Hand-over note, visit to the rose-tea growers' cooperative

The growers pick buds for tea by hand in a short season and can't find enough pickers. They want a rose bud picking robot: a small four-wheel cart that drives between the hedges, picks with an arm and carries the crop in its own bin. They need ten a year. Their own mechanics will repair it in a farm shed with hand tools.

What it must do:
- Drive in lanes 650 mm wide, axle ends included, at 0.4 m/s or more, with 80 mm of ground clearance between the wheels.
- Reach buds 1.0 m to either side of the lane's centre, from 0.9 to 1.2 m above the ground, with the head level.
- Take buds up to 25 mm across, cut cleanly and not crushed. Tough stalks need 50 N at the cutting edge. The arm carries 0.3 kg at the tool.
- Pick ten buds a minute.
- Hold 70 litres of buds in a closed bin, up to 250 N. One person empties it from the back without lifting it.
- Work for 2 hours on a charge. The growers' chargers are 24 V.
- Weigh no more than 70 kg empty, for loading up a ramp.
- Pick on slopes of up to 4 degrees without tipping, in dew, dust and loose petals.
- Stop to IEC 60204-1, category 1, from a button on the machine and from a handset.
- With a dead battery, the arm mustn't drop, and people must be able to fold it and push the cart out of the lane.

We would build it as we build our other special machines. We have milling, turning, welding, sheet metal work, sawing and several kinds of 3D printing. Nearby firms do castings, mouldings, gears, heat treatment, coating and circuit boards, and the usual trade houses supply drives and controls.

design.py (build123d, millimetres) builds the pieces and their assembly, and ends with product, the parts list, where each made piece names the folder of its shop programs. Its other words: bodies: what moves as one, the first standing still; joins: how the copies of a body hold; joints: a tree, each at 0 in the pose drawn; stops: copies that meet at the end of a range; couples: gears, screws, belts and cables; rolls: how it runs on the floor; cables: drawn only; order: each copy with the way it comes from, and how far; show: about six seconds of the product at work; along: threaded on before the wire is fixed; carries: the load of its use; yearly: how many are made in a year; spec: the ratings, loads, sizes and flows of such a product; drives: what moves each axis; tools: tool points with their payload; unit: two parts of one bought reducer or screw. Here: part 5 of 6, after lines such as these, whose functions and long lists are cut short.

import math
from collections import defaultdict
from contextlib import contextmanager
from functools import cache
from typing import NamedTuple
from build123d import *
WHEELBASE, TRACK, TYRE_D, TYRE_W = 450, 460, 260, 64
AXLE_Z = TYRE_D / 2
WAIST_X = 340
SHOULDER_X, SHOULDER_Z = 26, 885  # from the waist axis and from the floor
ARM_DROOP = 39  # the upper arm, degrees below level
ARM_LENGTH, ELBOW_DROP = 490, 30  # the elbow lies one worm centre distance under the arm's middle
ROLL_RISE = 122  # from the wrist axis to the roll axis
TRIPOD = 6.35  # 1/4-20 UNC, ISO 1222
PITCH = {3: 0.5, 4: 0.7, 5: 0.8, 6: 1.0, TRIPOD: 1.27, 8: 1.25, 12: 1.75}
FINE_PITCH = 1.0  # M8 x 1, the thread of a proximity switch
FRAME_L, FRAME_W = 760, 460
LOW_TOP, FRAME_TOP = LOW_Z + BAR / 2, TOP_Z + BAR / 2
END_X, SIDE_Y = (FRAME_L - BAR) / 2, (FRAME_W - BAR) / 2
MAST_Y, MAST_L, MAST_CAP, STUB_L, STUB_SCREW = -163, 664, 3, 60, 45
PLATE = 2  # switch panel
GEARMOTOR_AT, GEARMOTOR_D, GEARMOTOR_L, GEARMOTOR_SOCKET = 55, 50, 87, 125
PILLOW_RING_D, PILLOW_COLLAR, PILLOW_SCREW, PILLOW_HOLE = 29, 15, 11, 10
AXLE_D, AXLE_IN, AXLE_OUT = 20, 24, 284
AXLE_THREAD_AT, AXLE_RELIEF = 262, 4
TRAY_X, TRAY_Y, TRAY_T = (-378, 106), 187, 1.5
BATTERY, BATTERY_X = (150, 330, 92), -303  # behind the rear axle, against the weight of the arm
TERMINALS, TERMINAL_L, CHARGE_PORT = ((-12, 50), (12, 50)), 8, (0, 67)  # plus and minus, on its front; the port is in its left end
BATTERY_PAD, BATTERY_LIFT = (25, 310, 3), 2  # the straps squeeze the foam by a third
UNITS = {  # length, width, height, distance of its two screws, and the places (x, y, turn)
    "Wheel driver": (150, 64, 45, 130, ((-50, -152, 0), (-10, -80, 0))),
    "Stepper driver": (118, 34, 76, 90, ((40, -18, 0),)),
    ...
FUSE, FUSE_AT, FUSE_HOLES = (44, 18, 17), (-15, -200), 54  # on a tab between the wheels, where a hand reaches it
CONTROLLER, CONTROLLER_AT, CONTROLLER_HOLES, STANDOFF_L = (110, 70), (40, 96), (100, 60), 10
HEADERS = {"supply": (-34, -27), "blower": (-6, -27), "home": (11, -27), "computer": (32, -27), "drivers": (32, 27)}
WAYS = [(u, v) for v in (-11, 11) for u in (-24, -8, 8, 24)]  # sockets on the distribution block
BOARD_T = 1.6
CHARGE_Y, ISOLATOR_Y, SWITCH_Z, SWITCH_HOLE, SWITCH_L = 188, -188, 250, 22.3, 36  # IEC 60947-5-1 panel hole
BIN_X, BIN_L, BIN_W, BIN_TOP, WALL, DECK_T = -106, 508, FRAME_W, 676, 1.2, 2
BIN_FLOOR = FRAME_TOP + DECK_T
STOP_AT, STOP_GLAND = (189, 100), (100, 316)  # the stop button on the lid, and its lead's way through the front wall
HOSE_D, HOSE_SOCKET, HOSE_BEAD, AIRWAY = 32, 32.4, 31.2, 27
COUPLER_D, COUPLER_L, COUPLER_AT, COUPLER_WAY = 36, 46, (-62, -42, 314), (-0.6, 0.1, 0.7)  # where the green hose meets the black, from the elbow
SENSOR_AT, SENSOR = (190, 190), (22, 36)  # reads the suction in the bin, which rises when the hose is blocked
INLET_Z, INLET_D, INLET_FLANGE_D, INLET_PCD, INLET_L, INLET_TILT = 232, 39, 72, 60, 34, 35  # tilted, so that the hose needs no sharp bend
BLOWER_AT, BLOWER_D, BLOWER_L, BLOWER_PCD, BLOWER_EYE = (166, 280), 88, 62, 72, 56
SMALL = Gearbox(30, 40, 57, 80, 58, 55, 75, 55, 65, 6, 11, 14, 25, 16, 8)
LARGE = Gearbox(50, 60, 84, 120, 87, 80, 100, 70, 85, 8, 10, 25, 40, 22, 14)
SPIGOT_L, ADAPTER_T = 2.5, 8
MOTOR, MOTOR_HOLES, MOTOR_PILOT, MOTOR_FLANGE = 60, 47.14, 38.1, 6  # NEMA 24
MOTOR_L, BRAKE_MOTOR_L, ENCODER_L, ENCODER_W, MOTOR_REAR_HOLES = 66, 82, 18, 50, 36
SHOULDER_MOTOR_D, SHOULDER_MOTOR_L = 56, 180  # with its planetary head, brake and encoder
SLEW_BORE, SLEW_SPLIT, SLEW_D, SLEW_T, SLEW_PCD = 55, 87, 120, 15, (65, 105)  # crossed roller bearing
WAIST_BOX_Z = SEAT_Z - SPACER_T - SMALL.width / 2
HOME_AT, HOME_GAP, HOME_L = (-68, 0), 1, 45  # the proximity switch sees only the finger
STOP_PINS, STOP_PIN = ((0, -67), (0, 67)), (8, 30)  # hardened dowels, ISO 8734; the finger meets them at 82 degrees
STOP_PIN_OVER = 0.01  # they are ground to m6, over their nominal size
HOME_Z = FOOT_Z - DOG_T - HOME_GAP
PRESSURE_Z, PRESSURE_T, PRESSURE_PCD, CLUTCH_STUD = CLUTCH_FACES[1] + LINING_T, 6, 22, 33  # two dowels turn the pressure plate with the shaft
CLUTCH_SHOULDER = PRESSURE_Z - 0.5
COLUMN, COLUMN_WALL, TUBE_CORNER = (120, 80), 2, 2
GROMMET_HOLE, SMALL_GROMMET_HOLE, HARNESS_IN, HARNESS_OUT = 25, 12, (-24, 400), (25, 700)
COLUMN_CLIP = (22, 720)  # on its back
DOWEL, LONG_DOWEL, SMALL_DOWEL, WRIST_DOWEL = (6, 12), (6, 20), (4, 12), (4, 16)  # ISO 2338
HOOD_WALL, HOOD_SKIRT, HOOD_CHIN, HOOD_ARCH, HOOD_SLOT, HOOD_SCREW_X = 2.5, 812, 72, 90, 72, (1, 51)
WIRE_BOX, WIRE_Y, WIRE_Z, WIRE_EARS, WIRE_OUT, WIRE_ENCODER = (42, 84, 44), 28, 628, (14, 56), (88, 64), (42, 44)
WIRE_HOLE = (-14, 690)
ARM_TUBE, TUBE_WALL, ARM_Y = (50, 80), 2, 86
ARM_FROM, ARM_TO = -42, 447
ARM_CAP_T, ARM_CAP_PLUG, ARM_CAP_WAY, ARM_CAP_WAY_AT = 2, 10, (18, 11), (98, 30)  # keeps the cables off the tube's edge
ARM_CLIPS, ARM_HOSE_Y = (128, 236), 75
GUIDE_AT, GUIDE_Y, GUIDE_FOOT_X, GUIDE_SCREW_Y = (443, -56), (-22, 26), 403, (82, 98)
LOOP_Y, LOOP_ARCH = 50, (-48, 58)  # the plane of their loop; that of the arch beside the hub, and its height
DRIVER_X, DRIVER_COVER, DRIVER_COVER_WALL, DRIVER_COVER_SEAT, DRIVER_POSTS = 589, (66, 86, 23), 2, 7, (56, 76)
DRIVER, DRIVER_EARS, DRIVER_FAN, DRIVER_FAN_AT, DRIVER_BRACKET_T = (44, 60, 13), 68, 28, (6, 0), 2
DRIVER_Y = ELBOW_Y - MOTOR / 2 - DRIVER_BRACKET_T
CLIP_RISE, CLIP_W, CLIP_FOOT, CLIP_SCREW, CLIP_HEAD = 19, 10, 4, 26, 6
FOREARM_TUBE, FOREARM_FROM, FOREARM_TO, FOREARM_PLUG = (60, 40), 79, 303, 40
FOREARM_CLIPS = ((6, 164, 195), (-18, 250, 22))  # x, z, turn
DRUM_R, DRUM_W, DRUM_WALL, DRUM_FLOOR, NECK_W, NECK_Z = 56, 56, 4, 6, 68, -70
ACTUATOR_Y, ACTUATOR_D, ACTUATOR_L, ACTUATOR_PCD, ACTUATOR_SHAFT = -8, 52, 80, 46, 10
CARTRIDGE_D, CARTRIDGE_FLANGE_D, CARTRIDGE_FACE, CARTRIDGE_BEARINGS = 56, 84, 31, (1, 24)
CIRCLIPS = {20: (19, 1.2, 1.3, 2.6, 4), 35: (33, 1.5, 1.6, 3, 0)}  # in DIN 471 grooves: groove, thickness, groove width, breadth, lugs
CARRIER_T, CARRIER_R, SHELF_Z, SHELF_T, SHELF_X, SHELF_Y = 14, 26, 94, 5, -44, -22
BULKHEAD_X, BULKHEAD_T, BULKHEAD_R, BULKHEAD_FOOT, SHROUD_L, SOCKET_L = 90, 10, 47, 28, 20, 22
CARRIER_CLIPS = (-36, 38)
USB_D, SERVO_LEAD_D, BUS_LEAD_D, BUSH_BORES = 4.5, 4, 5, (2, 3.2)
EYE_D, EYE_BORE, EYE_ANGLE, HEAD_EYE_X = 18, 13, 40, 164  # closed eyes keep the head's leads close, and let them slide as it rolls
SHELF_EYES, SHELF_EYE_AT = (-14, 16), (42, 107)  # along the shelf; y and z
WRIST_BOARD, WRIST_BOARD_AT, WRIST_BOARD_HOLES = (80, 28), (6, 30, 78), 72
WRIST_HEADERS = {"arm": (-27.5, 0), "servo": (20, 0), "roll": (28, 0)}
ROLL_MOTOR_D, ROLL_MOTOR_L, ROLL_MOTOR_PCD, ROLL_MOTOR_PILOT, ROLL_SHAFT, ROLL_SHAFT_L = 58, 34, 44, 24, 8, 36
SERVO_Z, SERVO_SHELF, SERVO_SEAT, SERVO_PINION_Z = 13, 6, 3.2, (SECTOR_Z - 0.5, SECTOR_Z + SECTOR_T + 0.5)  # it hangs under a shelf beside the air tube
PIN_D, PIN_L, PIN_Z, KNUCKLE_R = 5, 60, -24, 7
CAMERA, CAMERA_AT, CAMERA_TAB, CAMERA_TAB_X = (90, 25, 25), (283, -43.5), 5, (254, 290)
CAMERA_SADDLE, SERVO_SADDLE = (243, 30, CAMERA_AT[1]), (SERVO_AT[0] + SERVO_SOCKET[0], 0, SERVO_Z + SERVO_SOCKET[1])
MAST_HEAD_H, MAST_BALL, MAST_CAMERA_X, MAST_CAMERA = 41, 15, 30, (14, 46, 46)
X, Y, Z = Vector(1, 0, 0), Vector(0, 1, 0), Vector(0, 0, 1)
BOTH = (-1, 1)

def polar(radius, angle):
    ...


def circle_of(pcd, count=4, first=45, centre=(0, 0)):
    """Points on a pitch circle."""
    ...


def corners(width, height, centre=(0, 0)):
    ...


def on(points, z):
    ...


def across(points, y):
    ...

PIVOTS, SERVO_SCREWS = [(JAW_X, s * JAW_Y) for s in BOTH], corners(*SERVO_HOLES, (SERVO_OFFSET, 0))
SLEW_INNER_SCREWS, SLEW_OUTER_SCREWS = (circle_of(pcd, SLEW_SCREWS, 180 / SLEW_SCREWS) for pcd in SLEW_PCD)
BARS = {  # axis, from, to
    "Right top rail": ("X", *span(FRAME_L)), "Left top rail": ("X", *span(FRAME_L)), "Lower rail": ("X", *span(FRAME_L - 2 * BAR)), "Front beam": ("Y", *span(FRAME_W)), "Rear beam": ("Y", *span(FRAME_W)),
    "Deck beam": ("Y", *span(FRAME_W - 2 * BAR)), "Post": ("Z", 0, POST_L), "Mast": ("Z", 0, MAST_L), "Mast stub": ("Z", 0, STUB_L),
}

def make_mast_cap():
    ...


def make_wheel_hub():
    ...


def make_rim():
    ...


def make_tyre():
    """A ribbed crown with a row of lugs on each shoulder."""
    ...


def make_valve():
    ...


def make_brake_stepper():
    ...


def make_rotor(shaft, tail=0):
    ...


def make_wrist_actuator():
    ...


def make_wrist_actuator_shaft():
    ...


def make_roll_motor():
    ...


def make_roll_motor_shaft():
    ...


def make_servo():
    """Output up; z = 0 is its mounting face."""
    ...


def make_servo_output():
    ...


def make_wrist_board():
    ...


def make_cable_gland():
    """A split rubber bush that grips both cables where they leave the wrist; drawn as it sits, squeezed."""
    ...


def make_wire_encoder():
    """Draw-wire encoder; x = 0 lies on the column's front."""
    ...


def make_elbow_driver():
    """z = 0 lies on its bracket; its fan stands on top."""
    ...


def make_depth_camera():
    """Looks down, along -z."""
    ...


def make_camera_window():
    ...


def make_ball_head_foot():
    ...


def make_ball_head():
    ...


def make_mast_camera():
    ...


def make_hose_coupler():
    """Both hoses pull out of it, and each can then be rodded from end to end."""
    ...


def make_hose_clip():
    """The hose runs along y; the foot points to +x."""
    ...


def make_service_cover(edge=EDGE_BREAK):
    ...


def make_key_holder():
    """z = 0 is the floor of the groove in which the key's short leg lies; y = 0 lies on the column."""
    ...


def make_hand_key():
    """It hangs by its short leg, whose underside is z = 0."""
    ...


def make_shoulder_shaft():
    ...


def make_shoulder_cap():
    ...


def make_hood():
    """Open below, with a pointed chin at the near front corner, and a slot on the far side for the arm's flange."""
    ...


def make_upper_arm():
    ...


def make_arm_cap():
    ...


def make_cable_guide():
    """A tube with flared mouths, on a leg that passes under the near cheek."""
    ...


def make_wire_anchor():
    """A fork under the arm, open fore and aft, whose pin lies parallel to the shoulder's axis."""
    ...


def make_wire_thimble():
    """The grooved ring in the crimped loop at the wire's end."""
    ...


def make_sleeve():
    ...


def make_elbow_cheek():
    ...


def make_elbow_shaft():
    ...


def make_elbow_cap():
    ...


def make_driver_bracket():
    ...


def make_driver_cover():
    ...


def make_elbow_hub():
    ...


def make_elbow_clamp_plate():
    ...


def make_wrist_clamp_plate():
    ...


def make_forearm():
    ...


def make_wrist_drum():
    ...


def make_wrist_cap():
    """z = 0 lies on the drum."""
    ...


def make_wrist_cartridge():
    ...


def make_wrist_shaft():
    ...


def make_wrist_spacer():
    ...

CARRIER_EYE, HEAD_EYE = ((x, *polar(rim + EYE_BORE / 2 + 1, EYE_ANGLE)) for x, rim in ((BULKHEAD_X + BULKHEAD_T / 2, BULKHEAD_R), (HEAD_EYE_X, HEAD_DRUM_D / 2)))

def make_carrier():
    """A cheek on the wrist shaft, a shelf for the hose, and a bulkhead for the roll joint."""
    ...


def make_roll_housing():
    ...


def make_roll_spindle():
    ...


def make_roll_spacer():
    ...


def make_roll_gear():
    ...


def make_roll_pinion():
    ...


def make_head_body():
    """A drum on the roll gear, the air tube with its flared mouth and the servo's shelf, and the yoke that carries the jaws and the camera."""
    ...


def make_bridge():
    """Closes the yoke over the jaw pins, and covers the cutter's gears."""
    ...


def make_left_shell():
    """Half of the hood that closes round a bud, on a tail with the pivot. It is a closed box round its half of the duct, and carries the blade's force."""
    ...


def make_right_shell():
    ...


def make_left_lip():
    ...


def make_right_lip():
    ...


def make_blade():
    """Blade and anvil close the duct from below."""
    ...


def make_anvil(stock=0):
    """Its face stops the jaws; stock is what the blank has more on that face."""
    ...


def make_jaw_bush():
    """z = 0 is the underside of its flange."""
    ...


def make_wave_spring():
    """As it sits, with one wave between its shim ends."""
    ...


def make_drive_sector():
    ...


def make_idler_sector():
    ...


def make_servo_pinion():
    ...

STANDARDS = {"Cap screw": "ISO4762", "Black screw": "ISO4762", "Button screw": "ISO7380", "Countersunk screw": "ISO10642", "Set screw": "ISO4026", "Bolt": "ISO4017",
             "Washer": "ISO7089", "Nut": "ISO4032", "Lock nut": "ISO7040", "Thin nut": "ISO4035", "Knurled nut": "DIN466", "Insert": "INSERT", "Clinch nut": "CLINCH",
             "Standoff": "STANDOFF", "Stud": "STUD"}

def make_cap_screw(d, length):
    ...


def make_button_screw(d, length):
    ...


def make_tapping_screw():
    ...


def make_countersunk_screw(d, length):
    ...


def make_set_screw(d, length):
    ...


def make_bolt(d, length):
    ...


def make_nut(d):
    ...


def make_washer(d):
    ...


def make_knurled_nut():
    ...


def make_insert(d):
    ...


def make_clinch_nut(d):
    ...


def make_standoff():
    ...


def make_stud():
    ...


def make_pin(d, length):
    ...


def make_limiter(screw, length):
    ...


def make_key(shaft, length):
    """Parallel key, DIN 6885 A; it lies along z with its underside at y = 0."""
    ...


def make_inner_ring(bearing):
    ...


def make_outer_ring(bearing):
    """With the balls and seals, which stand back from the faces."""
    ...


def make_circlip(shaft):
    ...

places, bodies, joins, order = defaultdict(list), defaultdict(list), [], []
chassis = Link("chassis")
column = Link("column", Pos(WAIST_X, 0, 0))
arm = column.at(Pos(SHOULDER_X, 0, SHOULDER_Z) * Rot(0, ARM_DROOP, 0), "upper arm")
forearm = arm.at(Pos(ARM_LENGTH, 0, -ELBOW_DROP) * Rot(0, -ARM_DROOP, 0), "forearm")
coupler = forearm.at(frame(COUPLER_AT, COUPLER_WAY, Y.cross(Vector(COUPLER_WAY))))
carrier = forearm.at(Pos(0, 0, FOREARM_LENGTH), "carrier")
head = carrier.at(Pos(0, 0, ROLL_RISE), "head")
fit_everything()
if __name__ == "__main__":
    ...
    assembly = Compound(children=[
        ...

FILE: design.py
        *[at * make_shoulder_shaft() for at in places["Shoulder shaft"]],  # Shoulder shaft
        *[at * make_key(25, 56) for at in places["Key 8x56"]],  # Key 8x56
        *[at * make_shoulder_cap() for at in places["Shoulder cap"]],  # Shoulder cap
        *[at * make_service_cover() for at in places["Service cover"]],  # Service cover
        *[at * make_tapping_screw() for at in places["Tapping screw 4.2x9.5"]],  # Tapping screw 4.2x9.5
        *[at * make_wire_encoder() for at in places["Draw-wire encoder"]],  # Draw-wire encoder
        *[at * make_hose_clip() for at in places["Hose clip"]],  # Hose clip
        *[at * make_key_holder() for at in places["Key holder"]],  # Key holder
        *[at * make_hand_key() for at in places["Hand key"]],  # Hand key
        *[at * make_upper_arm() for at in places["Upper arm"]],  # Upper arm
        *[at * make_sleeve() for at in places["Sleeve"]],  # Sleeve
        *[at * make_arm_cap() for at in places["Arm cap"]],  # Arm cap
        *[at * make_brake_stepper() for at in places["Brake stepper"]],  # Brake stepper
        *[at * make_rotor(SMALL.input, BRAKE_MOTOR_L + ENCODER_L) for at in places["Brake stepper rotor"]],  # Brake stepper rotor
        *[at * make_elbow_cheek() for at in places["Elbow cheek"]],  # Elbow cheek
        *[at * make_elbow_shaft() for at in places["Elbow shaft"]],  # Elbow shaft
        *[at * make_elbow_cap() for at in places["Elbow cap"]],  # Elbow cap
        *[at * make_driver_bracket() for at in places["Driver bracket"]],  # Driver bracket
        *[at * make_elbow_driver() for at in places["Elbow driver"]],  # Elbow driver
        *[at * make_driver_cover() for at in places["Driver cover"]],  # Driver cover
        *[at * make_wire_anchor() for at in places["Wire anchor"]],  # Wire anchor
        *[at * make_wire_thimble() for at in places["Wire thimble"]],  # Wire thimble
        *[at * make_cable_guide() for at in places["Cable guide"]],  # Cable guide
        *[at * make_elbow_hub() for at in places["Elbow hub"]],  # Elbow hub
        *[at * make_forearm() for at in places["Forearm"]],  # Forearm
        *[at * make_wrist_drum() for at in places["Wrist drum"]],  # Wrist drum
        *[at * make_cable_gland() for at in places["Cable gland"]],  # Cable gland
        *[at * make_wrist_cartridge() for at in places["Wrist cartridge"]],  # Wrist cartridge
        *[at * make_outer_ring("6804") for at in places["Bearing 6804 outer ring"]],  # Bearing 6804 outer ring
        *[at * make_inner_ring("6804") for at in places["Bearing 6804 inner ring"]],  # Bearing 6804 inner ring
        *[at * make_wrist_shaft() for at in places["Wrist shaft"]],  # Wrist shaft
        *[at * make_wrist_spacer() for at in places["Wrist spacer"]],  # Wrist spacer
        *[at * make_circlip(20) for at in places["Circlip 20"]],  # Circlip 20
        *[at * make_wrist_actuator() for at in places["Wrist actuator"]],  # Wrist actuator
        *[at * make_wrist_actuator_shaft() for at in places["Wrist actuator shaft"]],  # Wrist actuator shaft
        *[at * make_wrist_cap() for at in places["Wrist cap"]],  # Wrist cap
        *[at * make_elbow_clamp_plate() for at in places["Elbow clamp plate"]],  # Elbow clamp plate
        *[at * make_carrier() for at in places["Carrier"]],  # Carrier
        *[at * make_roll_motor() for at in places["Roll motor"]],  # Roll motor
        *[at * make_roll_motor_shaft() for at in places["Roll motor shaft"]],  # Roll motor shaft
        *[at * make_roll_pinion() for at in places["Roll pinion"]],  # Roll pinion
        *[at * make_roll_spindle() for at in places["Roll spindle"]],  # Roll spindle
        *[at * make_roll_housing() for at in places["Roll housing"]],  # Roll housing
        *[at * make_outer_ring("6807") for at in places["Bearing 6807 outer ring"]],  # Bearing 6807 outer ring
        *[at * make_inner_ring("6807") for at in places["Bearing 6807 inner ring"]],  # Bearing 6807 inner ring
        *[at * make_roll_spacer() for at in places["Roll spacer"]],  # Roll spacer
        *[at * make_circlip(35) for at in places["Circlip 35"]],  # Circlip 35
        *[at * make_roll_gear() for at in places["Roll gear"]],  # Roll gear
        *[at * make_head_body() for at in places["Head body"]],  # Head body
        *[at * make_wrist_board() for at in places["Wrist board"]],  # Wrist board
        *[at * make_wrist_clamp_plate() for at in places["Wrist clamp plate"]],  # Wrist clamp plate
        *[at * make_depth_camera() for at in places["Depth camera"]],  # Depth camera
        *[at * make_camera_window() for at in places["Depth camera window"]],  # Depth camera window
        *[at * make_button_screw(TRIPOD, 9.5) for at in places["Camera screw"]],  # Camera screw
        *[at * make_pin(PIN_D, PIN_L) for at in places["Pin 5x60"]],  # Pin 5x60
        *[at * make_servo() for at in places["Servo"]],  # Servo
        *[at * make_servo_output() for at in places["Servo output"]],  # Servo output
        *[at * make_servo_pinion() for at in places["Servo pinion"]],  # Servo pinion
        *[at * make_right_shell() for at in places["Right shell"]],  # Right shell
        *[at * make_drive_sector() for at in places["Drive sector"]],  # Drive sector
        *[at * make_jaw_bush() for at in places["Jaw bush"]],  # Jaw bush
        *[at * make_right_lip() for at in places["Right lip"]],  # Right lip
        *[at * make_blade() for at in places["Blade"]],  # Blade
        *[at * make_left_shell() for at in places["Left shell"]],  # Left shell
        *[at * make_idler_sector() for at in places["Idler sector"]],  # Idler sector
        *[at * make_left_lip() for at in places["Left lip"]],  # Left lip
        *[at * make_anvil() for at in places["Anvil"]],  # Anvil
        *[at * make_wave_spring() for at in places["Wave spring"]],  # Wave spring
        *[at * make_washer("wide") for at in places["Wide washer"]],  # Wide washer
        *[at * make_bridge() for at in places["Bridge"]],  # Bridge
        *[at * make_hood() for at in places["Hood"]],  # Hood
        *[at * make_mast_cap() for at in places["Mast cap"]],  # Mast cap
        *[at * make_ball_head_foot() for at in places["Ball head foot"]],  # Ball head foot
        *[at * make_ball_head() for at in places["Ball head"]],  # Ball head
        *[at * make_mast_camera() for at in places["Mast camera"]],  # Mast camera
        *[at * make_hose_coupler() for at in places["Hose coupler"]],  # Hose coupler
        *[at * make_wheel_hub() for at in places["Wheel hub"]],  # Wheel hub
        *[at * make_rim() for at in places["Rim"]],  # Rim
        *[at * make_tyre() for at in places["Tyre"]],  # Tyre
        *[at * make_valve() for at in places["Valve"]],  # Valve
        *[at * make_cap_screw(3, 8) for at in places["Black screw M3x8"]],  # Black screw M3x8
        *[at * make_cap_screw(3, 18) for at in places["Black screw M3x18"]],  # Black screw M3x18
        *[at * make_bolt(6, 12) for at in places["Bolt M6x12"]],  # Bolt M6x12
        *[at * make_button_screw(3, 6) for at in places["Button screw M3x6"]],  # Button screw M3x6
        *[at * make_button_screw(3, 8) for at in places["Button screw M3x8"]],  # Button screw M3x8
        *[at * make_button_screw(3, 10) for at in places["Button screw M3x10"]],  # Button screw M3x10
        *[at * make_button_screw(3, 12) for at in places["Button screw M3x12"]],  # Button screw M3x12
        *[at * make_button_screw(3, 20) for at in places["Button screw M3x20"]],  # Button screw M3x20
        *[at * make_button_screw(4, 6) for at in places["Button screw M4x6"]],  # Button screw M4x6
        *[at * make_button_screw(4, 8) for at in places["Button screw M4x8"]],  # Button screw M4x8
        *[at * make_button_screw(4, 10) for at in places["Button screw M4x10"]],  # Button screw M4x10
        *[at * make_button_screw(4, 45) for at in places["Button screw M4x45"]],  # Button screw M4x45
        *[at * make_button_screw(5, 8) for at in places["Button screw M5x8"]],  # Button screw M5x8
        *[at * make_button_screw(5, 10) for at in places["Button screw M5x10"]],  # Button screw M5x10
        *[at * make_button_screw(5, 20) for at in places["Button screw M5x20"]],  # Button screw M5x20
        *[at * make_button_screw(5, 25) for at in places["Button screw M5x25"]],  # Button screw M5x25
        *[at * make_button_screw(6, 12) for at in places["Button screw M6x12"]],  # Button screw M6x12
        *[at * make_button_screw(6, 16) for at in places["Button screw M6x16"]],  # Button screw M6x16
        *[at * make_button_screw(6, 20) for at in places["Button screw M6x20"]],  # Button screw M6x20
        *[at * make_button_screw(8, 16) for at in places["Button screw M8x16"]],  # Button screw M8x16
        *[at * make_cap_screw(3, 16) for at in places["Cap screw M3x16"]],  # Cap screw M3x16
        *[at * make_cap_screw(3, 20) for at in places["Cap screw M3x20"]],  # Cap screw M3x20
        *[at * make_cap_screw(4, 12) for at in places["Cap screw M4x12"]],  # Cap screw M4x12
        *[at * make_cap_screw(4, 20) for at in places["Cap screw M4x20"]],  # Cap screw M4x20
        *[at * make_cap_screw(4, 25) for at in places["Cap screw M4x25"]],  # Cap screw M4x25
        *[at * make_cap_screw(5, 12) for at in places["Cap screw M5x12"]],  # Cap screw M5x12
        *[at * make_cap_screw(5, 16) for at in places["Cap screw M5x16"]],  # Cap screw M5x16
        *[at * make_cap_screw(5, 18) for at in places["Cap screw M5x18"]],  # Cap screw M5x18
        *[at * make_cap_screw(5, 20) for at in places["Cap screw M5x20"]],  # Cap screw M5x20
        *[at * make_cap_screw(5, 25) for at in places["Cap screw M5x25"]],  # Cap screw M5x25
        *[at * make_cap_screw(5, 30) for at in places["Cap screw M5x30"]],  # Cap screw M5x30
        *[at * make_cap_screw(6, 25) for at in places["Cap screw M6x25"]],  # Cap screw M6x25
        *[at * make_cap_screw(6, 70) for at in places["Cap screw M6x70"]],  # Cap screw M6x70
        *[at * make_cap_screw(6, 80) for at in places["Cap screw M6x80"]],  # Cap screw M6x80
        *[at * make_clinch_nut(3) for at in places["Clinch nut M3"]],  # Clinch nut M3
        *[at * make_clinch_nut(4) for at in places["Clinch nut M4"]],  # Clinch nut M4
        *[at * make_countersunk_screw(4, 12) for at in places["Countersunk screw M4x12"]],  # Countersunk screw M4x12
        *[at * make_countersunk_screw(6, 16) for at in places["Countersunk screw M6x16"]],  # Countersunk screw M6x16
        *[at * make_pin(*SMALL_DOWEL) for at in places["Dowel 4x12"]],  # Dowel 4x12
        *[at * make_pin(*WRIST_DOWEL) for at in places["Dowel 4x16"]],  # Dowel 4x16
        *[at * make_pin(*DOWEL) for at in places["Dowel 6x12"]],  # Dowel 6x12
        *[at * make_pin(*LONG_DOWEL) for at in places["Dowel 6x20"]],  # Dowel 6x20
        *[at * make_pin(STOP_PIN[0] + STOP_PIN_OVER, STOP_PIN[1]) for at in places["Dowel 8x30"]],  # Dowel 8x30
        *[at * make_insert(3) for at in places["Insert M3x5"]],  # Insert M3x5
        *[at * make_insert(4) for at in places["Insert M4x8"]],  # Insert M4x8
        *[at * make_knurled_nut() for at in places["Knurled nut M5"]],  # Knurled nut M5
        *[at * make_limiter(4, 10) for at in places["Limiter 7x10"]],  # Limiter 7x10
        *[at * make_limiter(4, 14) for at in places["Limiter 7x14"]],  # Limiter 7x14
        *[at * make_limiter(4, 18) for at in places["Limiter 7x18"]],  # Limiter 7x18
        *[at * make_limiter(5, 17) for at in places["Limiter 8x17"]],  # Limiter 8x17
        *[at * make_nut(6) for at in places["Lock nut M6"]],  # Lock nut M6
        *[at * make_nut(12) for at in places["Lock nut M12"]],  # Lock nut M12
        *[at * make_nut(4) for at in places["Nut M4"]],  # Nut M4
        *[at * make_set_screw(4, 5) for at in places["Set screw M4x5"]],  # Set screw M4x5
        *[at * make_standoff() for at in places["Standoff M3x10"]],  # Standoff M3x10
        *[at * make_stud() for at in places["Stud M5x25"]],  # Stud M5x25
        *[at * make_nut(8) for at in places["Thin nut M8x1"]],  # Thin nut M8x1
        *[at * make_washer(3) for at in places["Washer M3"]],  # Washer M3
        *[at * make_washer(4) for at in places["Washer M4"]],  # Washer M4
        *[at * make_washer(5) for at in places["Washer M5"]],  # Washer M5
        *[at * make_washer(6) for at in places["Washer M6"]],  # Washer M6
        *[at * make_washer(8) for at in places["Washer M8"]],  # Washer M8
        *[at * make_washer(12) for at in places["Washer M12"]],  # Washer M12
    ])


def made(folder_of, material, finish, **more):
    return {name: {"folder": name.lower().replace(" ", "_"), "material": material, "finish": finish, **more} for name in folder_of}


def bought(name, finish, grams, material="mild steel S235", threads=(), **more):
    return {"bought": name, "finish": finish, "material": material, "grams": grams, **({"threads": list(threads)} if threads else {}), **more}


def thread(d, start, way, length, male=False, pitch=None):
    return {"male": male, "d": d, "pitch": pitch or PITCH[d], "from": list(Vector(start)), "to": list(Vector(start) + way * length)}


def standard(name):
    kind, _, size = name.rpartition(" ")
    return {"bought": f"{STANDARDS[kind]} {size}", **({"finish": "blackened steel", "material": "stainless steel 304"} if kind in ("Black screw", "Button screw") else {})}


def gearbox_threads(g, adapter=True):
    sides = [thread(g.thread, (*p, s * g.width / 2), -Z * s, g.tap) for s in BOTH for p in circle_of(g.pcd)]
    return sides + [thread(4, p, -Y, ADAPTER_T) for p in across(corners(MOTOR_HOLES, MOTOR_HOLES, (g.centres, 0)), g.flange) if adapter]


def stepper_threads(length):
    return [thread(4, p, Z, 8) for p in on(circle_of(MOTOR_REAR_HOLES, 2, 90), -length - ENCODER_L)]


def electric(piece, name, finish, grams, material="aluminium 6063-T6"):
    return {piece: bought(name, finish, grams, material, [thread(4, p, Z, 10) for p in on(circle_of(UNITS[piece][3], 2, 0), 0)])}


def hinge(name, fixed, link, at, axis, limits=None):
    return {"name": name, "type": "hinge", "on": fixed, "moves": link.body, "at": link.point(at), "axis": link.way(axis), **({"range": list(limits)} if limits else {})}


def cable(d, finish, *stops):
    """A run through points; each stop is a link and the points that it holds, in its own frame. Three more numbers give the way through a clip."""
    spots = [(link.body, Vector(link.point(p[:3])), p[3:] and link.way(p[3:])) for link, *points in stops for p in points]
    ways = [(b[1] - a[1]).normalized() for a, b in zip(spots, spots[1:])]
    ways = [ways[0], *((a + b).normalized() for a, b in zip(ways, ways[1:])), ways[-1]]
    return {"d": d, "finish": finish, "through": [[body, [round(v, 1) for v in p], [round(v, 3) for v in held or way]] for (body, p, held), way in zip(spots, ways)]}


def wire(d, finish, *stops):
    """A run along straight lines between corners, each bent as widely as its neighbours allow; stops as for cable."""
    spots = [(link.body, Vector(link.point(p))) for link, *points in stops for p in points]
    legs = [b[1] - a[1] for a, b in zip(spots, spots[1:])]
    turns = [0, *(math.tan(math.radians(a.get_angle(b)) / 2) + 1e-6 for a, b in zip(legs, legs[1:])), 0]
    through = [(*spots[0], legs[0])]
    for k, (body, corner) in enumerate(spots[1:-1], 1):
        radius = min(legs[k - 1].length / (turns[k - 1] + turns[k]), legs[k].length / (turns[k] + turns[k + 1]), 4 * d if body == "chassis" else 70)
        through += [(body, corner + leg.normalized() * s * radius * turns[k], leg) for s, leg in zip(BOTH, legs[k - 1:k + 1])]
    through.append((*spots[-1], legs[-1]))
    through = [a for a, b in zip(through, through[1:]) if (a[1] - b[1]).length > 3 or a is through[0]] + through[-1:]
    through = through[:1] + [t for t in through[1:] if (t[1] - through[0][1]).length > 3]
    return {"d": d, "finish": finish, "through": [[body, [round(v, 1) for v in p], [round(v, 3) for v in way.normalized()]] for body, p, way in through]}


PROFILE, TUBE, SHEET, PLATE_ALU, STEEL = "aluminium 6063-T6", "aluminium 6063-T6", "aluminium 5052-H32", "aluminium 6061-T6", "steel C45"
SILVER, BIN_GREY, BLACK, DARK, WHITE = "aluminium", "#cfd2d2 paint", "#1c1d1f paint", "#3c3f42 paint", "#ecebe6 plastic"
WHEEL = "pneumatic wheel 10 x 2.50-6, steel rim with four bolt holes"
GEARMOTOR = "brushless motor with worm gear NMRV 030, 24 V 80 W, 80:1, 37 rpm, 11 N m, 22 peak, Hall sensors, hollow shaft 14, freewheel lever"
SMALL_BOX = "worm gearbox NMRV 030, 50:1, 22 N m, 40 peak, hollow shaft 14, NEMA 24 adapter"
LARGE_BOX = "worm gearbox NMRV 050, 60:1, 85 N m, 130 peak, hollow shaft 25, NEMA 24 adapter, double-ended worm with a 5 mm hexagon socket"
STEPPER = "closed-loop stepper motor NEMA 24, 2 N m, 24 V 4 A, multi-turn absolute encoder"
BRAKE_STEPPER = "closed-loop stepper motor NEMA 24, 2 N m, 24 V 4 A, multi-turn absolute encoder, spring-applied brake 1.5 N m, rear shaft with a 5 mm hexagon socket"
SHOULDER_MOTOR = "brushless servo motor 24 V 100 W with 10:1 planetary head, NEMA 24 face, 3 N m at 300 rpm, 9 peak, encoder and spring-applied brake 0.4 N m on the rotor"
WRIST_ACTUATOR = "planetary servo actuator 52 mm, 24 V 40 W, 100:1, 8 N m, 15 peak, CAN, absolute encoder on the output, holding brake that slips at 12 N m"
ROLL_MOTOR = "geared servo actuator 58 mm, 24 V 20 W, 10:1, 1.5 N m, 3.6 peak, CAN, absolute encoder on the output"
SERVO_NAME = "robot servo 58 x 34 x 44, 12 V, 3.5 N m at 1.5 A, limited to 6 at 2.5 A, steel gears, square output 7"
TORQUE_BUSH_NAME = "rubber torque arm bush 12 for a 4 mm plate, with steel sleeve for M5"
PILLOW = "pillow block bearing, bore 20, centre height 28, sealed"
SLEW = "crossed roller bearing 55 x 120 x 15, sealed"
DEPTH_CAMERA = "stereo depth camera 90 x 25 x 25, USB 5 V 2 W, 1/4-20 mount"
BALL_HEAD = "camera ball head, M5 foot, 1/4-20 stud"
RANGES = {"waist": (-80, 80), "shoulder": (-10, 100), "elbow": (-180, 10), "wrist": (-75, 105), "head roll": (-90, 90)}
WORM_RATIOS = {"waist": 50, "shoulder": 60, "elbow": 50}
left_jaw, right_jaw, servo_pinion, roll_pinion = head.at(body="left jaw"), head.at(body="right jaw"), head.at(body="servo pinion"), carrier.at(body="roll pinion")

pieces = {
    **made(BARS, PROFILE, SILVER), **made(["Cross beam"], TUBE, SILVER), **made(["Corner strip", "Rib", "Stay"], PROFILE, SILVER), **made(["Column", "Upper arm", "Forearm"], TUBE, BLACK),
    **made(["Side wall", "Front wall", "Rear wall", "Lid", "Deck"], SHEET, BIN_GREY), **made(["Hatch", "Service cover", "Tray", "Battery strap"], SHEET, DARK),
    **made(["Switch panel", "Driver bracket"], SHEET, SILVER), **made(["Hatch gasket", "Lid gasket", "Pad", "Battery pad"], "foam", "#2a2a2a foam"),
    **made(["Elbow clamp plate", "Wrist clamp plate"], "stainless steel 304", "stainless steel"), **made(["Waist dog", "Nut plate"], "mild steel S235", "zinc steel"),
    **made(["Axle", "Waist shaft", "Waist flange", "Pressure plate", "Shoulder shaft", "Wrist shaft", "Shoulder cap", "Elbow cap", "Servo pinion"], STEEL, "zinc steel"), **made(["Elbow shaft"], "alloy steel 42CrMo4", "zinc steel"),
    **made(["Waist base", "Pillar", "Bearing plate", "Gearbox spacer", "Column foot", "Packer", "Shoulder cheek"], PLATE_ALU, "#2b2c2b aluminium"),
    **made(["Torque arm", "Wheel hub", "Sleeve", "Elbow cheek", "Wrist cartridge", "Wrist spacer", "Roll housing", "Roll spindle", "Roll spacer", "Roll pinion"], PLATE_ALU, "aluminium"),
    **made(["Drive sector", "Idler sector"], "aluminium 7075-T6", "aluminium"), **made(["Blade"], "stainless steel 420", "#55585a steel"),
    **made(["Roll gear"], "acetal (POM)", WHITE), **made(["Anvil"], "acetal (POM)", "#55585a plastic"),
    **made(["Hood", "Elbow hub", "Wrist drum", "Wrist cap", "Carrier", "Head body", "Bridge", "Inlet", "Screen"], "PA12", WHITE),
    **made(["Left shell", "Right shell"], "PA12", "#d9772b plastic"), **made(["Left lip", "Right lip"], "PA12", "#5a9a32 plastic"),
    **made(["Driver cover"], "PA12", "#d9a514 plastic"), **made(["Hose clip", "Arm cap", "Cable guide", "Wire anchor", "Key holder"], "PA12", "black plastic"),
    **made(["Hose coupler"], "PA12", "#1d5c48 plastic"),
    **made(["Controller board"], "FR4", "green"), **made(["Wrist board"], "FR4", "red"),
    "T-nut": bought("T-nut M5 for slot 6, with spring ball", "zinc steel", 2.5, threads=[thread(5, (0, 0, -0.6), -Z, 4.6)]),
    "Gusset": bought("cast corner bracket 20 x 40 x 40", "#8d9093 paint", 18, "aluminium A380"),
    "Mast cap": bought("end cap for 20 x 20 profile, with a hole for M5", "black plastic", 1.5, "PA6-GF30"),
    "Hand key": bought("hexagon key ISO 2936, 5 mm, long", "zinc steel", 31, "alloy steel 42CrMo4"),
    "Torque bush": bought(TORQUE_BUSH_NAME, "black rubber", 1, "rubber EPDM"), "Torque bush sleeve": bought(TORQUE_BUSH_NAME, "zinc steel", 9),
    "Rim": bought(WHEEL, "#e2701e paint", 620), "Tyre": bought(WHEEL, "#2b2927 rubber", 780, "rubber NR"), "Valve": bought(WHEEL, "black plastic", 8, "brass C360"),
    "Pillow block": bought(PILLOW, "#8d9093 paint", 105, "zinc"),
    "Pillow block ring": bought(PILLOW, "steel", 55, "bearing steel 100Cr6", [thread(4, (0, -PILLOW_RING_D / 2, PILLOW_SCREW), Y, (PILLOW_RING_D - AXLE_D) / 2)]),
    "Gearmotor": bought(GEARMOTOR, "#303234 paint", 1600, "aluminium A380", gearbox_threads(SMALL, False)), "Gearmotor output": bought(GEARMOTOR, "steel", 180),
    "Small gearbox": bought(SMALL_BOX, "#a9adb0 paint", 850, "aluminium A380", gearbox_threads(SMALL)),
    "Small worm wheel": bought(SMALL_BOX, "bronze", 200, "phosphor bronze"), "Small worm": bought(SMALL_BOX, "steel", 110, "case-hardening steel 16MnCr5"),
    "Large gearbox": bought(LARGE_BOX, "#a9adb0 paint", 2400, "aluminium A380", gearbox_threads(LARGE) + [thread(5, (SHOULDER_X - x, -LARGE.length / 2, 0), Y, 10) for x in HOOD_SCREW_X]),
    "Large worm wheel": bought(LARGE_BOX, "bronze", 750, "phosphor bronze"), "Large worm": bought(LARGE_BOX, "steel", 220, "case-hardening steel 16MnCr5"),
    "Stepper": bought(STEPPER, BLACK, 850, threads=stepper_threads(MOTOR_L)), "Stepper rotor": bought(STEPPER, "steel", 200),
    "Brake stepper": bought(BRAKE_STEPPER, BLACK, 1030, threads=stepper_threads(BRAKE_MOTOR_L)), "Brake stepper rotor": bought(BRAKE_STEPPER, "steel", 220),
    "Shoulder motor": bought(SHOULDER_MOTOR, BLACK, 1350), "Shoulder motor rotor": bought(SHOULDER_MOTOR, "steel", 250),
    "Wrist actuator": bought(WRIST_ACTUATOR, "#5a4540 paint", 440, threads=[thread(4, p, -Z, 10) for p in on(circle_of(ACTUATOR_PCD), 0)]),
    "Wrist actuator shaft": bought(WRIST_ACTUATOR, "steel", 60),
    "Roll motor": bought(ROLL_MOTOR, BLACK, 200, "aluminium 6061-T6", [thread(3, p, -Z, 8) for p in on(circle_of(ROLL_MOTOR_PCD), 0)]),
    "Roll motor shaft": bought(ROLL_MOTOR, "steel", 50),
    "Servo": bought(SERVO_NAME, "#c9c9c6 paint", 140, "aluminium 6061-T6", [thread(3, p, -Z, 7) for p in on(SERVO_SCREWS, 0)]),
    "Servo output": bought(SERVO_NAME, "steel", 25, threads=[thread(4, (0, 0, SERVO_PINION_Z[1] - SERVO_Z - 0.3), -Z, 10)]),
    "Slewing outer ring": bought(SLEW, "blackened steel", 560, "bearing steel 100Cr6"),
    "Slewing inner ring": bought(SLEW, "blackened steel", 410, "bearing steel 100Cr6", [thread(5, p, Z, SLEW_T) for p in on(SLEW_INNER_SCREWS, 0)]),
    "Clutch lining": bought("friction disc for torque limiters, 50 x 30 x 3, friction 0.35", "#4a3b2e plastic", 7, "phenolic laminate"),
    "Disc springs": bought("stack of five disc springs DIN 2093 A, 25 x 12.2 x 1.5, free height 10.25", "blackened steel", 22, "spring steel"),
    **{f"Bearing 6804 {ring} ring": {"bought": "BEARING 6804"} for ring in ("inner", "outer")},
    **{f"Bearing 6807 {ring} ring": bought("ball bearing 6807-2RS, 35 x 47 x 7", "steel", grams, "bearing steel 100Cr6") for ring, grams in (("inner", 11), ("outer", 18))},
    **{f"Circlip {d}": bought(f"{kind}, {d} x {CIRCLIPS[d][1]}", "blackened steel", d / 10, "spring steel")
       for d, kind in ((20, "circlip DIN 471"), (35, "spiral retaining ring without lugs for a DIN 471 groove"))},
    **{name: bought(f"parallel key DIN 6885 A, {name[4:]}", "steel", grams, STEEL) for name, grams in (("Key 5x36", 7), ("Key 6x32", 9), ("Key 8x56", 24))},
    "Battery": bought("LiFePO4 battery 24 V 36 Ah (8S6P of 32700 cells), 80 A, with protection board, thermistor and fused charge port", "#202428 plastic", 7600, "ABS"),
    **electric("Wheel driver", "dual brushless motor driver 24 V, 2 x 10 A, CAN", "#8f1a1a paint", 320),
    **electric("Stepper driver", "closed-loop stepper driver 24 V 6 A, CAN", BLACK, 260),
    **electric("Servo driver", "brushless servo driver 24 V 6 A, 18 peak, CAN, brake output", BLACK, 260),
    **electric("Computer", "vision computer 12 V 15 W with heat sink, USB, CAN and radio", DARK, 300),
    **electric("Converter", "DC converter 24 V to 12 V 5 A", "aluminium", 140),
    **electric("Distribution block", "fused distribution block 24 V 100 A, 8 ways with return bar and CAN hub", "black plastic", 200, "PA6 V0"),
    **electric("Contactor", "sealed DC contactor 24 V 100 A with mirror contact, coil 24 V 4 W", "black plastic", 190, "PA6 V0"),
    **electric("Precharge resistor", "wirewound resistor 10 ohm 50 W in an aluminium case", "aluminium", 30),
    **electric("Precharge relay", "force-guided relay 24 V 6 A, one make and one break contact, coil 24 V 0.5 W", "black plastic", 45, "PA6 V0"),
    **electric("Precharge fuse", "sealed fuse holder with 3 A blade fuse", "black plastic", 20, "PA6 V0"),
    **electric("Safety controller", "two-channel safety controller 24 V with radio stop and reset, delayed outputs, contactor feedback, IP65", DARK, 180, "PA6 V0"),
    "Fuse holder": bought("fuse holder with 80 A bolt-down fuse", "#c9a227 plastic", 40, "PA6 V0"),
    "Stop button": bought("latching mushroom stop button 22 mm, 24 V 6 A, two break contacts, sealed front and back", "red plastic", 60, "PA6 V0", [thread(22, (0, 0, 0), -Z, 14, True, 1.5)]),
    "Isolator": bought("battery isolator switch 22 mm, 24 V 100 A", "black plastic", 90, "PA6 V0", [thread(22, (0, 0, 0), -Z, 14, True, 1.5)]),
    "Lead gland": {"bought": "GLAND M12", "finish": "#c5c7c4 plastic"}, "Gland nut": bought("gland lock nut M12 x 1.5", "#c5c7c4 plastic", 1, "PA6", [thread(12, (0, 0, 0), Z, 4, pitch=1.5)]),
    "Pressure sensor": bought("pressure transmitter, 0 to -5 kPa, 24 V 20 mA, CAN, M12 x 1.5 with sealing ring", "black plastic", 35, "PBT-GF30", [thread(12, (0, 0, 0), -Z, 8, True, 1.5)]),
    "Charge socket": bought("charge socket 22 mm with cap, 30 V 10 A", "black plastic", 30, "PA6 V0", [thread(22, (0, 0, 0), -Z, 14, True, 1.5)]),
    "Switch nut": bought("panel nut M22 x 1.5", "black plastic", 3, "PA6", [thread(22, (0, 0, 0), Z, 5, pitch=1.5)]),
    "Home switch": bought("inductive proximity switch M8 x 1, 24 V, 2 mm on all metals", "steel", 20, "brass C360", [thread(8, (0, 0, 0), -Z, 40, True, FINE_PITCH)]),
    "Grommet": bought("grommet for a 25 hole in 2 mm, bore 19", "black rubber", 3, "rubber EPDM"),
    "Small grommet": bought("grommet for a 12 hole in 2 mm, bore 6", "black rubber", 1, "rubber EPDM"),
    "Cable gland": bought("split push-in cable grommet 20 x 10 that grips two cables, 4.5 and 5", "black rubber", 2, "rubber EPDM"),
    "Draw-wire encoder": bought("absolute draw-wire encoder 500 mm with swivel outlet, 24 V, CAN", "#4a4a4c paint", 300, "aluminium 6061-T6"),
    "Wire thimble": bought("round thimble for 1.5 mm wire rope, 4.1 x 10 x 4", "brass", 2, "brass C360"),
    "Elbow driver": bought("closed-loop stepper driver 24 V 5 A, CAN, with heat sink and fan", "black plastic", 70, "aluminium 6063-T6"),
    "Blower": bought("brushless suction blower 24 V 120 W, 2.5 kPa, 90 m3/h, PWM input", "black plastic", 450, "PA6-GF30", [thread(4, p, Z, 7) for p in on(circle_of(BLOWER_PCD, 3, 90), 0)]),
    "Depth camera": bought(DEPTH_CAMERA, "#b9babc paint", 66, "aluminium 6061-T6", [thread(TRIPOD, (0, CAMERA[1] / 2, 0), -Y, 7)]),
    "Depth camera window": bought(DEPTH_CAMERA, "#232a45 plastic", 6, "PC"),
    "Ball head foot": bought(BALL_HEAD, "aluminium", 25, "aluminium 6061-T6", [thread(5, (0, 0, 0), -Z, 10, True)]),
    "Ball head": bought(BALL_HEAD, BLACK, 35, "aluminium 6061-T6", [thread(TRIPOD, (MAST_CAMERA_X, 0, 0), X, 6, True)]),
    "Mast camera": bought("row camera, USB 5 V 1 W, 1/4-20 mount", "black plastic", 45, "ABS", [thread(TRIPOD, (0, 0, 0), X, 8)]),
    **{name: {"bought": name.upper().replace("X", "x"), "finish": "#8d9093 paint", "material": "aluminium 5052-H32"} for name in places if name.startswith("Rivet")},
    "Pin 5x60": bought("hardened and ground stainless dowel pin, 5 m6 x 60", "steel", 9, "stainless steel 420"),
    "Jaw bush": bought("flanged bronze bush with PTFE lining, 5 x 7 x 10, runs dry", "bronze", 2, "phosphor bronze"),
    "Wave spring": {**bought("crest-to-crest wave spring of 0.2 strip, 8 x 5.2, with shim ends, free height 3.8, 11 N/mm", "stainless steel", 0.13, "spring steel"), "flexible": True},
    "Wide washer": bought("wide washer ISO 7093, 3.2 x 9 x 0.8", "stainless steel", 0.35, "stainless steel 304"),
    "Tapping screw 4.2x9.5": {"bought": "TAPPING 4.2x9.5"}, "Thick washer": bought("hardened thick washer DIN 6340, 6.4 x 17 x 3", "blackened steel", 4.5, STEEL),
    "Camera screw": bought("button screw 1/4-20 UNC x 3/8", "blackened steel", 4, threads=[thread(TRIPOD, (0, 0, 0), -Z, 9.5, True)]),
    **{name: {"bought": name.replace("Dowel", "ISO2338")} for name in places if name.startswith("Dowel")},
    "Dowel 8x30": bought("hardened dowel pin ISO 8734 A, 8 m6 x 30", "steel", 12, "bearing steel 100Cr6"),
    **{name: bought(f"compression limiter {name[8:]}", "zinc steel", int(name.partition("x")[2]) / 5) for name in places if name.startswith("Limiter")},
    **{name: standard(name) for name in places if name.rpartition(" M")[0] in STANDARDS},
}
pieces["Axle"]["threads"] = [thread(12, (0, 0, AXLE_THREAD_AT), Z, AXLE_OUT - AXLE_THREAD_AT, True)]
pieces["Waist shaft"]["threads"] = [thread(12, (0, 0, CLUTCH_SHOULDER + AXLE_RELIEF), Z, CLUTCH_STUD - AXLE_RELIEF, True)]


def on_top(piece, spot, number=1):
    """The floor of a socket in the top of a unit on the tray."""
    x, y, angle = UNITS[piece][4][number - 1]
    return tuple((Pos(x, y, LOW_TOP + TRAY_T) * Rot(0, 0, angle) * Pos(*spot, UNITS[piece][2] - 5)).position)


def plug(piece, end, aside, number=1):
    return on_top(piece, (end * (UNITS[piece][0] / 2 - 8), aside), number)


def feed(way):
    return on_top("Distribution block", WAYS[way])


def header(name):
    return CONTROLLER_AT[0] + HEADERS[name][0], CONTROLLER_AT[1] + HEADERS[name][1], LOW_TOP + STANDOFF_L + BOARD_T


def wrist_header(name, y=WRIST_BOARD_AT[1] - BOARD_T):
    return WRIST_BOARD_AT[0] + WRIST_HEADERS[name][0], y, WRIST_BOARD_AT[2] + WRIST_HEADERS[name][1]


def lane(start, z, *points):
    """Up from a socket to the height z, and on through corners; those that give no height stay at z."""
    return chassis, start, *((*p, z)[:3] for p in (start[:2], *points))


def hop(d, finish, start, z, end, *between):
    """From one socket that looks up to another."""
    return wire(d, finish, lane(start, z, *between, end[:2], end))


def wheel_socket(i, j):
    return i * (WHEELBASE / 2 - SMALL.centres - GEARMOTOR_D / 2 - 1), j * GEARMOTOR_AT, AXLE_Z + GEARMOTOR_SOCKET


def wheel_lead(start, z, i, j, *between):
    end = wheel_socket(i, j)
    return wire(6, RUBBER, lane(start, z, *between, (end[0] - i * 24, *end[1:]), end))


def into_column(u, v):
    """The slack loop on the column's far side, away from the hose, and the way in by its grommet; u and v are the cable's place in the bundle."""
    x, z, out, top = HARNESS_IN[0] + u, HARNESS_IN[1] + v, 90 - v, 500 - u
    return ((chassis, (215, 150 - v, 284 + u), (WAIST_X - u, 150 - v, 284 + u), (WAIST_X - u, 150 - v, 330)),
            (column, (28 - u, out, 440), (28 - u, out, top), (x, out, top), (x, out, z), (x, 50, z), (x, 30, z), (x, v, z), (x, v, z + 50)))


def up_the_arm(side):
    """Out of the column's far side, in a loop round the shoulder, and along the inside of the upper arm."""
    x, z, top = HARNESS_OUT[0] + 4 * side, HARNESS_OUT[1], ARM_TUBE[1] / 2 - TUBE_WALL - 4.5
    return ((column, (x, -10, z - 90), (x, -10, z), (x, 30, z), (x, 50, z), (x, 117 - 4 * side, z), (-80, 132 - 4 * side, z + 130)),
            (arm, (-125, 122 - 4 * side, top - 20), *((x, ARM_CAP_WAY_AT[0] + 0.5 - 3.5 * side, ARM_CAP_WAY_AT[1]) for x in (-68, -46, -10)), *((x, ARM_Y + 1 - 4 * side, top) for x in (70, ARM_TO + 15))))

def round_the_elbow(side):
    """The loop under the elbow on the arm's side, through the guide, over in an arch beside the hub, and in on the elbow's axis: the joint only twists it."""
    guide, x, pair = Vector(GUIDE_AT[0], 0, GUIDE_AT[1]), 4 * side, 2.9 * side
    out = (Rot(0, ARM_DROOP, 0) * Pos(guide - Vector(ARM_LENGTH, 0, -ELBOW_DROP))).position + X * pair
    near, top = LOOP_ARCH[0], LOOP_ARCH[1] - pair
    return ((arm, (644 - x, LOOP_Y, -68 + x), (552, LOOP_Y, -92 + x), (guide.X + 12 * (side + 1), LOOP_Y, -112 + 2 * x), guide + (pair, LOOP_Y, 0), guide + (pair, 4, 0)),
            (forearm.at(body="upper arm"), out + Y * near, (out.X, near, top), (-pair, near, top), (-pair, near, 0)), (forearm, (-x, 0, 0), (-x, -6 * side, 120)))


def round_the_wrist(side):
    """Out of the back of the wrist's neck, and in a loop behind the hose."""
    y, z = BUSH_BORES[0] * side, NECK_Z + BUSH_BORES[1] * side
    return (wrist, (-20, y, z), (-30, y, z), (-48, y, z), (-84, 12, z + 8 + side), (-156, 12 - 2 * y, 40)), (carrier, (-138, 24 - 2 * y, 108))


def through_the_eyes(side):
    """Along the carrier's shelf and over the roll joint, close to both."""
    y, z = polar(2.5 * side, EYE_ANGLE - 90)
    return ((carrier, *((x, SHELF_EYE_AT[0] + 2.5 * side, SHELF_EYE_AT[1]) for x in (SHELF_X - 8, SHELF_EYES[1] + 16)),
             *((CARRIER_EYE[0] + x, CARRIER_EYE[1] + y, CARRIER_EYE[2] + ROLL_RISE + z) for x in (-22, 8))),
            (head, *((HEAD_EYE_X + x, HEAD_EYE[1] + y, HEAD_EYE[2] + z) for x in (-10, 22))))


GREEN, RED, RUBBER, GREY = "#1f9068 plastic", "#b3211c plastic", "black rubber", "#55585c plastic"
BLOCK, WHEEL_DRIVER, SERVO_DRIVER, SAFETY = "Distribution block", "Wheel driver", "Servo driver", "Safety controller"
wrist = carrier.at(body="forearm")
hose_top, tray_top = ARM_TUBE[1] / 2 + CLIP_RISE, LOW_TOP + TRAY_T
hose_ends = [(0, 0, z, *Z) for z in (-COUPLER_L / 2, -1, 1, COUPLER_L / 2)]
plus, minus = ((BATTERY_X + BATTERY[0] / 2 + TERMINAL_L, y, tray_top + BATTERY_LIFT + z) for y, z in TERMINALS)
charge = BATTERY_X + CHARGE_PORT[0], BATTERY[1] / 2 - 3, tray_top + BATTERY_LIFT + CHARGE_PORT[1]
fuse_in, fuse_out = ((FUSE_AT[0] - s * 14, FUSE_AT[1] + FUSE[1] / 2, tray_top + 9) for s in BOTH)
switch_x, front_x = SWITCH_L - FRAME_L / 2 - PLATE, BIN_X + BIN_L / 2
inlet_at, inlet_way = Vector(front_x - WALL, 0, BIN_FLOOR + INLET_Z), Vector(polar(1, INLET_TILT)[0], 0, -polar(1, INLET_TILT)[1])
stop_end, stop_gland = (BIN_X + STOP_AT[0], STOP_AT[1], BIN_TOP - SWITCH_L), (STOP_GLAND[0], BIN_FLOOR + STOP_GLAND[1])
waist_socket = WAIST_X - SMALL.centres, SMALL.flange + MOTOR_L + ENCODER_L + 1, WAIST_BOX_Z
shoulder_socket = SHOULDER_X - LARGE.centres, 0, SHOULDER_Z - LARGE.flange - SHOULDER_MOTOR_L - 1
blower_socket = front_x + BLOWER_L - 12, BLOWER_AT[0], BIN_FLOOR + BLOWER_AT[1] - 27
encoder_socket = (COLUMN[0] + WIRE_BOX[0]) / 2 + 1, WIRE_HOLE[0] - 12, WIRE_Z + WIRE_ENCODER[0] / 2
home_end = WAIST_X + HOME_AT[0], HOME_AT[1], HOME_Z - HOME_L
sensor_socket = front_x + SENSOR[1] + 1, SENSOR_AT[0], BIN_FLOOR + SENSOR_AT[1]
mast_plug = END_X + MAST_CAMERA_X + MAST_CAMERA[0] / 2, MAST_Y, LOW_TOP + MAST_L + MAST_CAP + MAST_HEAD_H - MAST_CAMERA[2] / 2
driver_in, driver_out, driver_y = DRIVER_X - DRIVER[0] / 2, DRIVER_X + DRIVER[0] / 2, DRIVER_Y - 7
camera_plug = CAMERA_SADDLE[0], CAMERA[1] / 2 - 2, CAMERA_AT[1]
actuator_y, actuator_z = ACTUATOR_Y - 5, -CARTRIDGE_D / 2

# Supply rails
#   BAT 24 V, 70 A at most: battery (36 Ah, 80 A, with its own protection), 80 A fuse, 100 A isolator and distribution block, in 10 mm2.
#     It feeds the converter (5 A way) and the safety controller with the controller board (3 A way).
#     The charge socket goes straight to the battery's fused charge port, so that it charges with the isolator off.
#   DRIVE 24 V, 66 A at most: BAT through two 100 A contactors in series, back to the block's second bar.
#     At a reset the first contactor and the precharge relay close, and the drivers charge through the 3 A fuse and the resistor (2.6 A at most).
#     After 1 s the second contactor closes and the relay opens, so that either contactor alone breaks the rail.
#     Its ways: two wheel drivers (20 A each), the stepper driver (5 A), the servo driver (10 A), the arm cable (10 A) and the blower (7.5 A).
#   12 V, 5 A: the converter, for the computer. 5 V, 0.6 A: the computer's USB ports, for both cameras.
#   3.3 V, 0.1 A: made on each board. 12 V, 3 A: made on the wrist board, for the servo. That board fuses its converter and the roll motor's lead.
# Stop
#   Both contacts of the button on the lid, and the radio stop that the operator carries, go to the safety controller. It has the drives ramp down in 0.5 s,
#   then opens both contactors (IEC 60204-1, category 1). It closes them again only on a reset from the handset,
#   and only if their mirror contacts and the break contact of the precharge relay all read open.
# Moving it without power
#   Waist and wrist are pushed aside by hand: the clutch slips at 35 N m, and the wrist's brake at 12. The jaws' gears run back.
#   A slip of the clutch shows when the waist next passes its home switch, and is counted in.
#   The key on the column winds the shoulder through the hole in the hood (7 N m), and the elbow at its motor's back (3 N m); their brakes slip, and hold again.
#   A quarter turn of the lever on each gearmotor frees its wheel.
# Cutting
#   The servo shuts the jaws until its current shows 2.8 N m, some 3 degrees past the first touch of edge and anvil, and holds them so while the air takes the bud.
# Limits that keep the cart on its wheels
#   The wheels run only with the arm folded, and the arm reaches out only while the controller board's tilt sensor reads under 5 degrees.
#   The blade stays within 900 ahead of the waist, so the arm stretches fully only toward the rows, 46 degrees or more to the side.
#   Inside that limit it takes 46 N or more on the head to lift the rear wheels, and 24 on the steepest slope.
#   The drivers' current limits follow the pose, and leave 15 N at the blade over the arm's weight; a level head that is leant on gives way at the wrist, at 21 N.
#   If the tilt changes by 1 degree while the wheels stand, the arm stops, opens the jaws and goes back.
# Loads, with their driver or input and their cable
#   Front wheel motors and Hall sensors: wheel driver 2; rear ones: wheel driver 1 (10 A peak each; 3 x 1 mm2 and five signal cores).
#   Waist motor and encoder: the stepper driver (4 A). Shoulder motor, encoder and brake: the servo driver (6 A, 10 from the supply at 130 N m).
#   Elbow motor, encoder and brake: the elbow driver, which has its own fan and hangs on the arm cable (2 x 1 mm2 and a CAN pair).
#   Wrist actuator (which works its own brake), wrist board and roll motor: the arm cable, plugged on from one to the next. Servo: the wrist board, three cores.
#   Coils of both contactors and the precharge relay: the safety controller. Pressure sensor: 24 V and CAN from the block; a blocked hose stops blower and picking.
#   Draw-wire encoder: 24 V and CAN from the servo driver. Home switch, the safety controller's stop signal and the blower's speed input: the controller board.
#   Both cameras: USB to the computer, the head's by an active cable. CAN runs from the computer through the controller board to the block, and on as a pair in each feed.
# Plugs, and the ties that hold each cable to the frame and in the links, aren't drawn
cables = [
    # Wire-reinforced suction hose of 27 bore, which stays round down to a radius of 40, from the bin to the coupler, and on to the roll joint
    cable(HOSE_D, GREEN, (chassis, *((*(inlet_at + inlet_way * k), *inlet_way) for k in (-INLET_L + 1, 0)), (218, -22, 497), (270, -77, 417), (262, -74, 335), (222, -16, 287), (182, 63, 316), (170, 100, 445), (194, 76, 555)),
          (column, (-98, 34, 645), (-COLUMN[0] / 2 - CLIP_RISE, *COLUMN_CLIP, *Z), (-80, 60, 850), (-34, 80, 958), (50, 77, 968)), (arm, *((x, ARM_HOSE_Y, hose_top, *X) for x in ARM_CLIPS)),
          (forearm.at(body="upper arm"), (-89, 38, 169), (-96, -4, 44), (-65, -28, -30, 0.6, -0.4, -0.7)), (forearm, (50, -89, 36, 0, 0.1, 1),
           *((x, -FOREARM_TUBE[1] / 2 - CLIP_RISE, z, -math.tan(math.radians(angle)), 0, 1) for x, z, angle in FOREARM_CLIPS)), (coupler, *hose_ends[:2])),
    cable(HOSE_D, "#26282a plastic", (coupler, *hose_ends[2:]), (forearm, (-124, -18, 395)),
          (carrier, (-132, -4, 80), (-95, 0, 118), *((x, 0, ROLL_RISE, *X) for x in (*CARRIER_CLIPS, BULKHEAD_X - 3)))),
    # Battery circuit, 10 mm2
    wire(7, RED, (chassis, plus, (plus[0] + 40, *plus[1:]), (-63, -46, 198), (fuse_in[0], -110, fuse_in[2]), fuse_in)),
    wire(7, RED, (chassis, fuse_out, (fuse_out[0], -116, fuse_out[2]), (-111, -116, 229), (-195, -163, 241), (-300, ISOLATOR_Y, SWITCH_Z - 4), (switch_x, ISOLATOR_Y, SWITCH_Z - 4))),
    wire(7, RED, lane(plug(BLOCK, -1, -4), 250, (-210, ISOLATOR_Y, SWITCH_Z + 4), (switch_x, ISOLATOR_Y, SWITCH_Z + 4))),
    wire(7, RUBBER, lane(plug(BLOCK, -1, -12), 237, (minus[0] + 60, *minus[1:]), minus)),
    hop(7, RED, plug(BLOCK, -1, 12), 255, plug("Contactor", 1, 10)),
    hop(7, RED, plug("Contactor", -1, 0), 255, plug("Contactor", -1, 0, 2)),
    hop(7, RED, plug("Contactor", 1, 0, 2), 255, plug(BLOCK, -1, 4)),
    # Precharge, 1.5 mm2: fuse, relay and resistor in series across the second contactor
    hop(3, RED, plug("Contactor", -1, -12, 2), 264, plug("Precharge fuse", -1, 0)),
    hop(3, RED, plug("Precharge fuse", 1, 0), 221, plug("Precharge relay", 1, 4)),
    hop(3, RED, plug("Precharge relay", -1, 4), 221, plug("Precharge resistor", 1, 0)),
    hop(3, RED, plug("Precharge resistor", -1, 0), 244, plug("Contactor", 1, -12, 2)),
    wire(6, GREY, (chassis, (switch_x, CHARGE_Y, SWITCH_Z), (charge[0], CHARGE_Y, charge[2]), charge)),
    # Feeds
    hop(7, GREY, feed(0), 237, plug(WHEEL_DRIVER, 1, 0), (2, -5, 272)),
    hop(7, GREY, feed(4), 242, plug(WHEEL_DRIVER, -1, 0, 2)),
    hop(6, GREY, feed(1), 270, plug("Stepper driver", -1, 0)),
    hop(6, GREY, feed(2), 270, plug(SERVO_DRIVER, -1, 0), (-8, 113, 277), (-26, 59)),
    hop(5, GREY, feed(5), 231, plug("Converter", 1, 0), (-45, 54)),
    hop(4, GREY, feed(6), 236, plug(SAFETY, 1, 8), (-3, 149)),
    hop(4, GREY, plug("Converter", -1, 0), 224, plug("Computer", 1, -26)),
    wire(5, GREY, lane(feed(7), 231, (44, 168), (70, 168), (blower_socket[0], blower_socket[1] + 2, 320), (blower_socket[0], blower_socket[1] + 2, blower_socket[2]))),
    # The stop circuit, and the signals on the chassis
    wire(5, "#c5c7c4 plastic", lane(plug(SAFETY, 1, 0), 257, (57, 117), (148, 126, 279), (front_x + 5, 128, 320), (front_x + 5, 128, 470), (front_x + 5, 114, 545),
                         (front_x + 42, 108, 580), (front_x + 42, *stop_gland), (stop_end[0], *stop_gland), stop_end)),
    hop(4, RUBBER, plug(SAFETY, -1, 0), 246, plug("Contactor", 1, -10)),
    hop(4, RUBBER, plug(SAFETY, -1, 10), 250, plug("Contactor", 1, 12, 2)),
    hop(4, RUBBER, plug(SAFETY, 1, 14), 228, plug("Precharge relay", 1, -4)),
    hop(4, GREY, plug(SAFETY, 1, -8), 236, header("supply")),
    hop(4, RUBBER, plug("Computer", 1, 10), 276, header("computer")),
    hop(4, RUBBER, header("drivers"), 228, plug(BLOCK, 1, 0)),
    wire(4, RUBBER, lane(header("blower"), 197, (91, 103, 239), (blower_socket[0], blower_socket[1] - 2.6, 320), (blower_socket[0], blower_socket[1] - 2.6, blower_socket[2]))),
    wire(4, RUBBER, lane(header("home"), 202, (*home_end[:2], 204), home_end)),
    wire(4, RUBBER, lane(plug(BLOCK, 1, 12), 244, (70, SENSOR_AT[0]), (120, SENSOR_AT[0]), (sensor_socket[0] + 24, SENSOR_AT[0], 300), (sensor_socket[0] + 24, *sensor_socket[1:]), sensor_socket)),
    wire(4, RUBBER, lane(plug("Computer", -1, 0), 223, (END_X, MAST_Y + 14, 270), (END_X, MAST_Y + 14, 770), (END_X + 22, MAST_Y + 14, 800), (*mast_plug[:2], 835), mast_plug)),
    # Wheel and waist motors
    wheel_lead(plug(WHEEL_DRIVER, -1, 20), 232, -1, -1, (-151, -90, 274)),
    wheel_lead(plug(WHEEL_DRIVER, -1, 8), 264, -1, 1),
    wheel_lead(plug(WHEEL_DRIVER, 1, -8, 2), 235, 1, -1),
    wheel_lead(plug(WHEEL_DRIVER, 1, 12, 2), 278, 1, 1),
    wire(6, RUBBER, lane(plug("Stepper driver", 1, 0), 270, (88, 56), (waist_socket[0], 176, WAIST_BOX_Z), waist_socket)),
    # Through the waist: shoulder motor with encoder and brake, draw-wire encoder, arm cable, and USB for the depth camera
    wire(7, RUBBER, lane(plug(SERVO_DRIVER, 1, -5), 271), *into_column(0, 4.8), (column, (*shoulder_socket[:2], 560), shoulder_socket)),
    wire(4, RUBBER, lane(plug(SERVO_DRIVER, 1, 5), 263), *into_column(-6.4, 0),
         (column, (-28, -18, 490), (12, WIRE_HOLE[0] - 8, 560), (14, *WIRE_HOLE), (50, *WIRE_HOLE), (encoder_socket[0], *WIRE_HOLE), (*encoder_socket[:2], 666), encoder_socket)),
    wire(7, RUBBER, lane(feed(3), 232), *into_column(0, -4.8), *up_the_arm(1), (arm, (520, 75, 38), (536, driver_y, 22), (driver_in, driver_y, 22))),
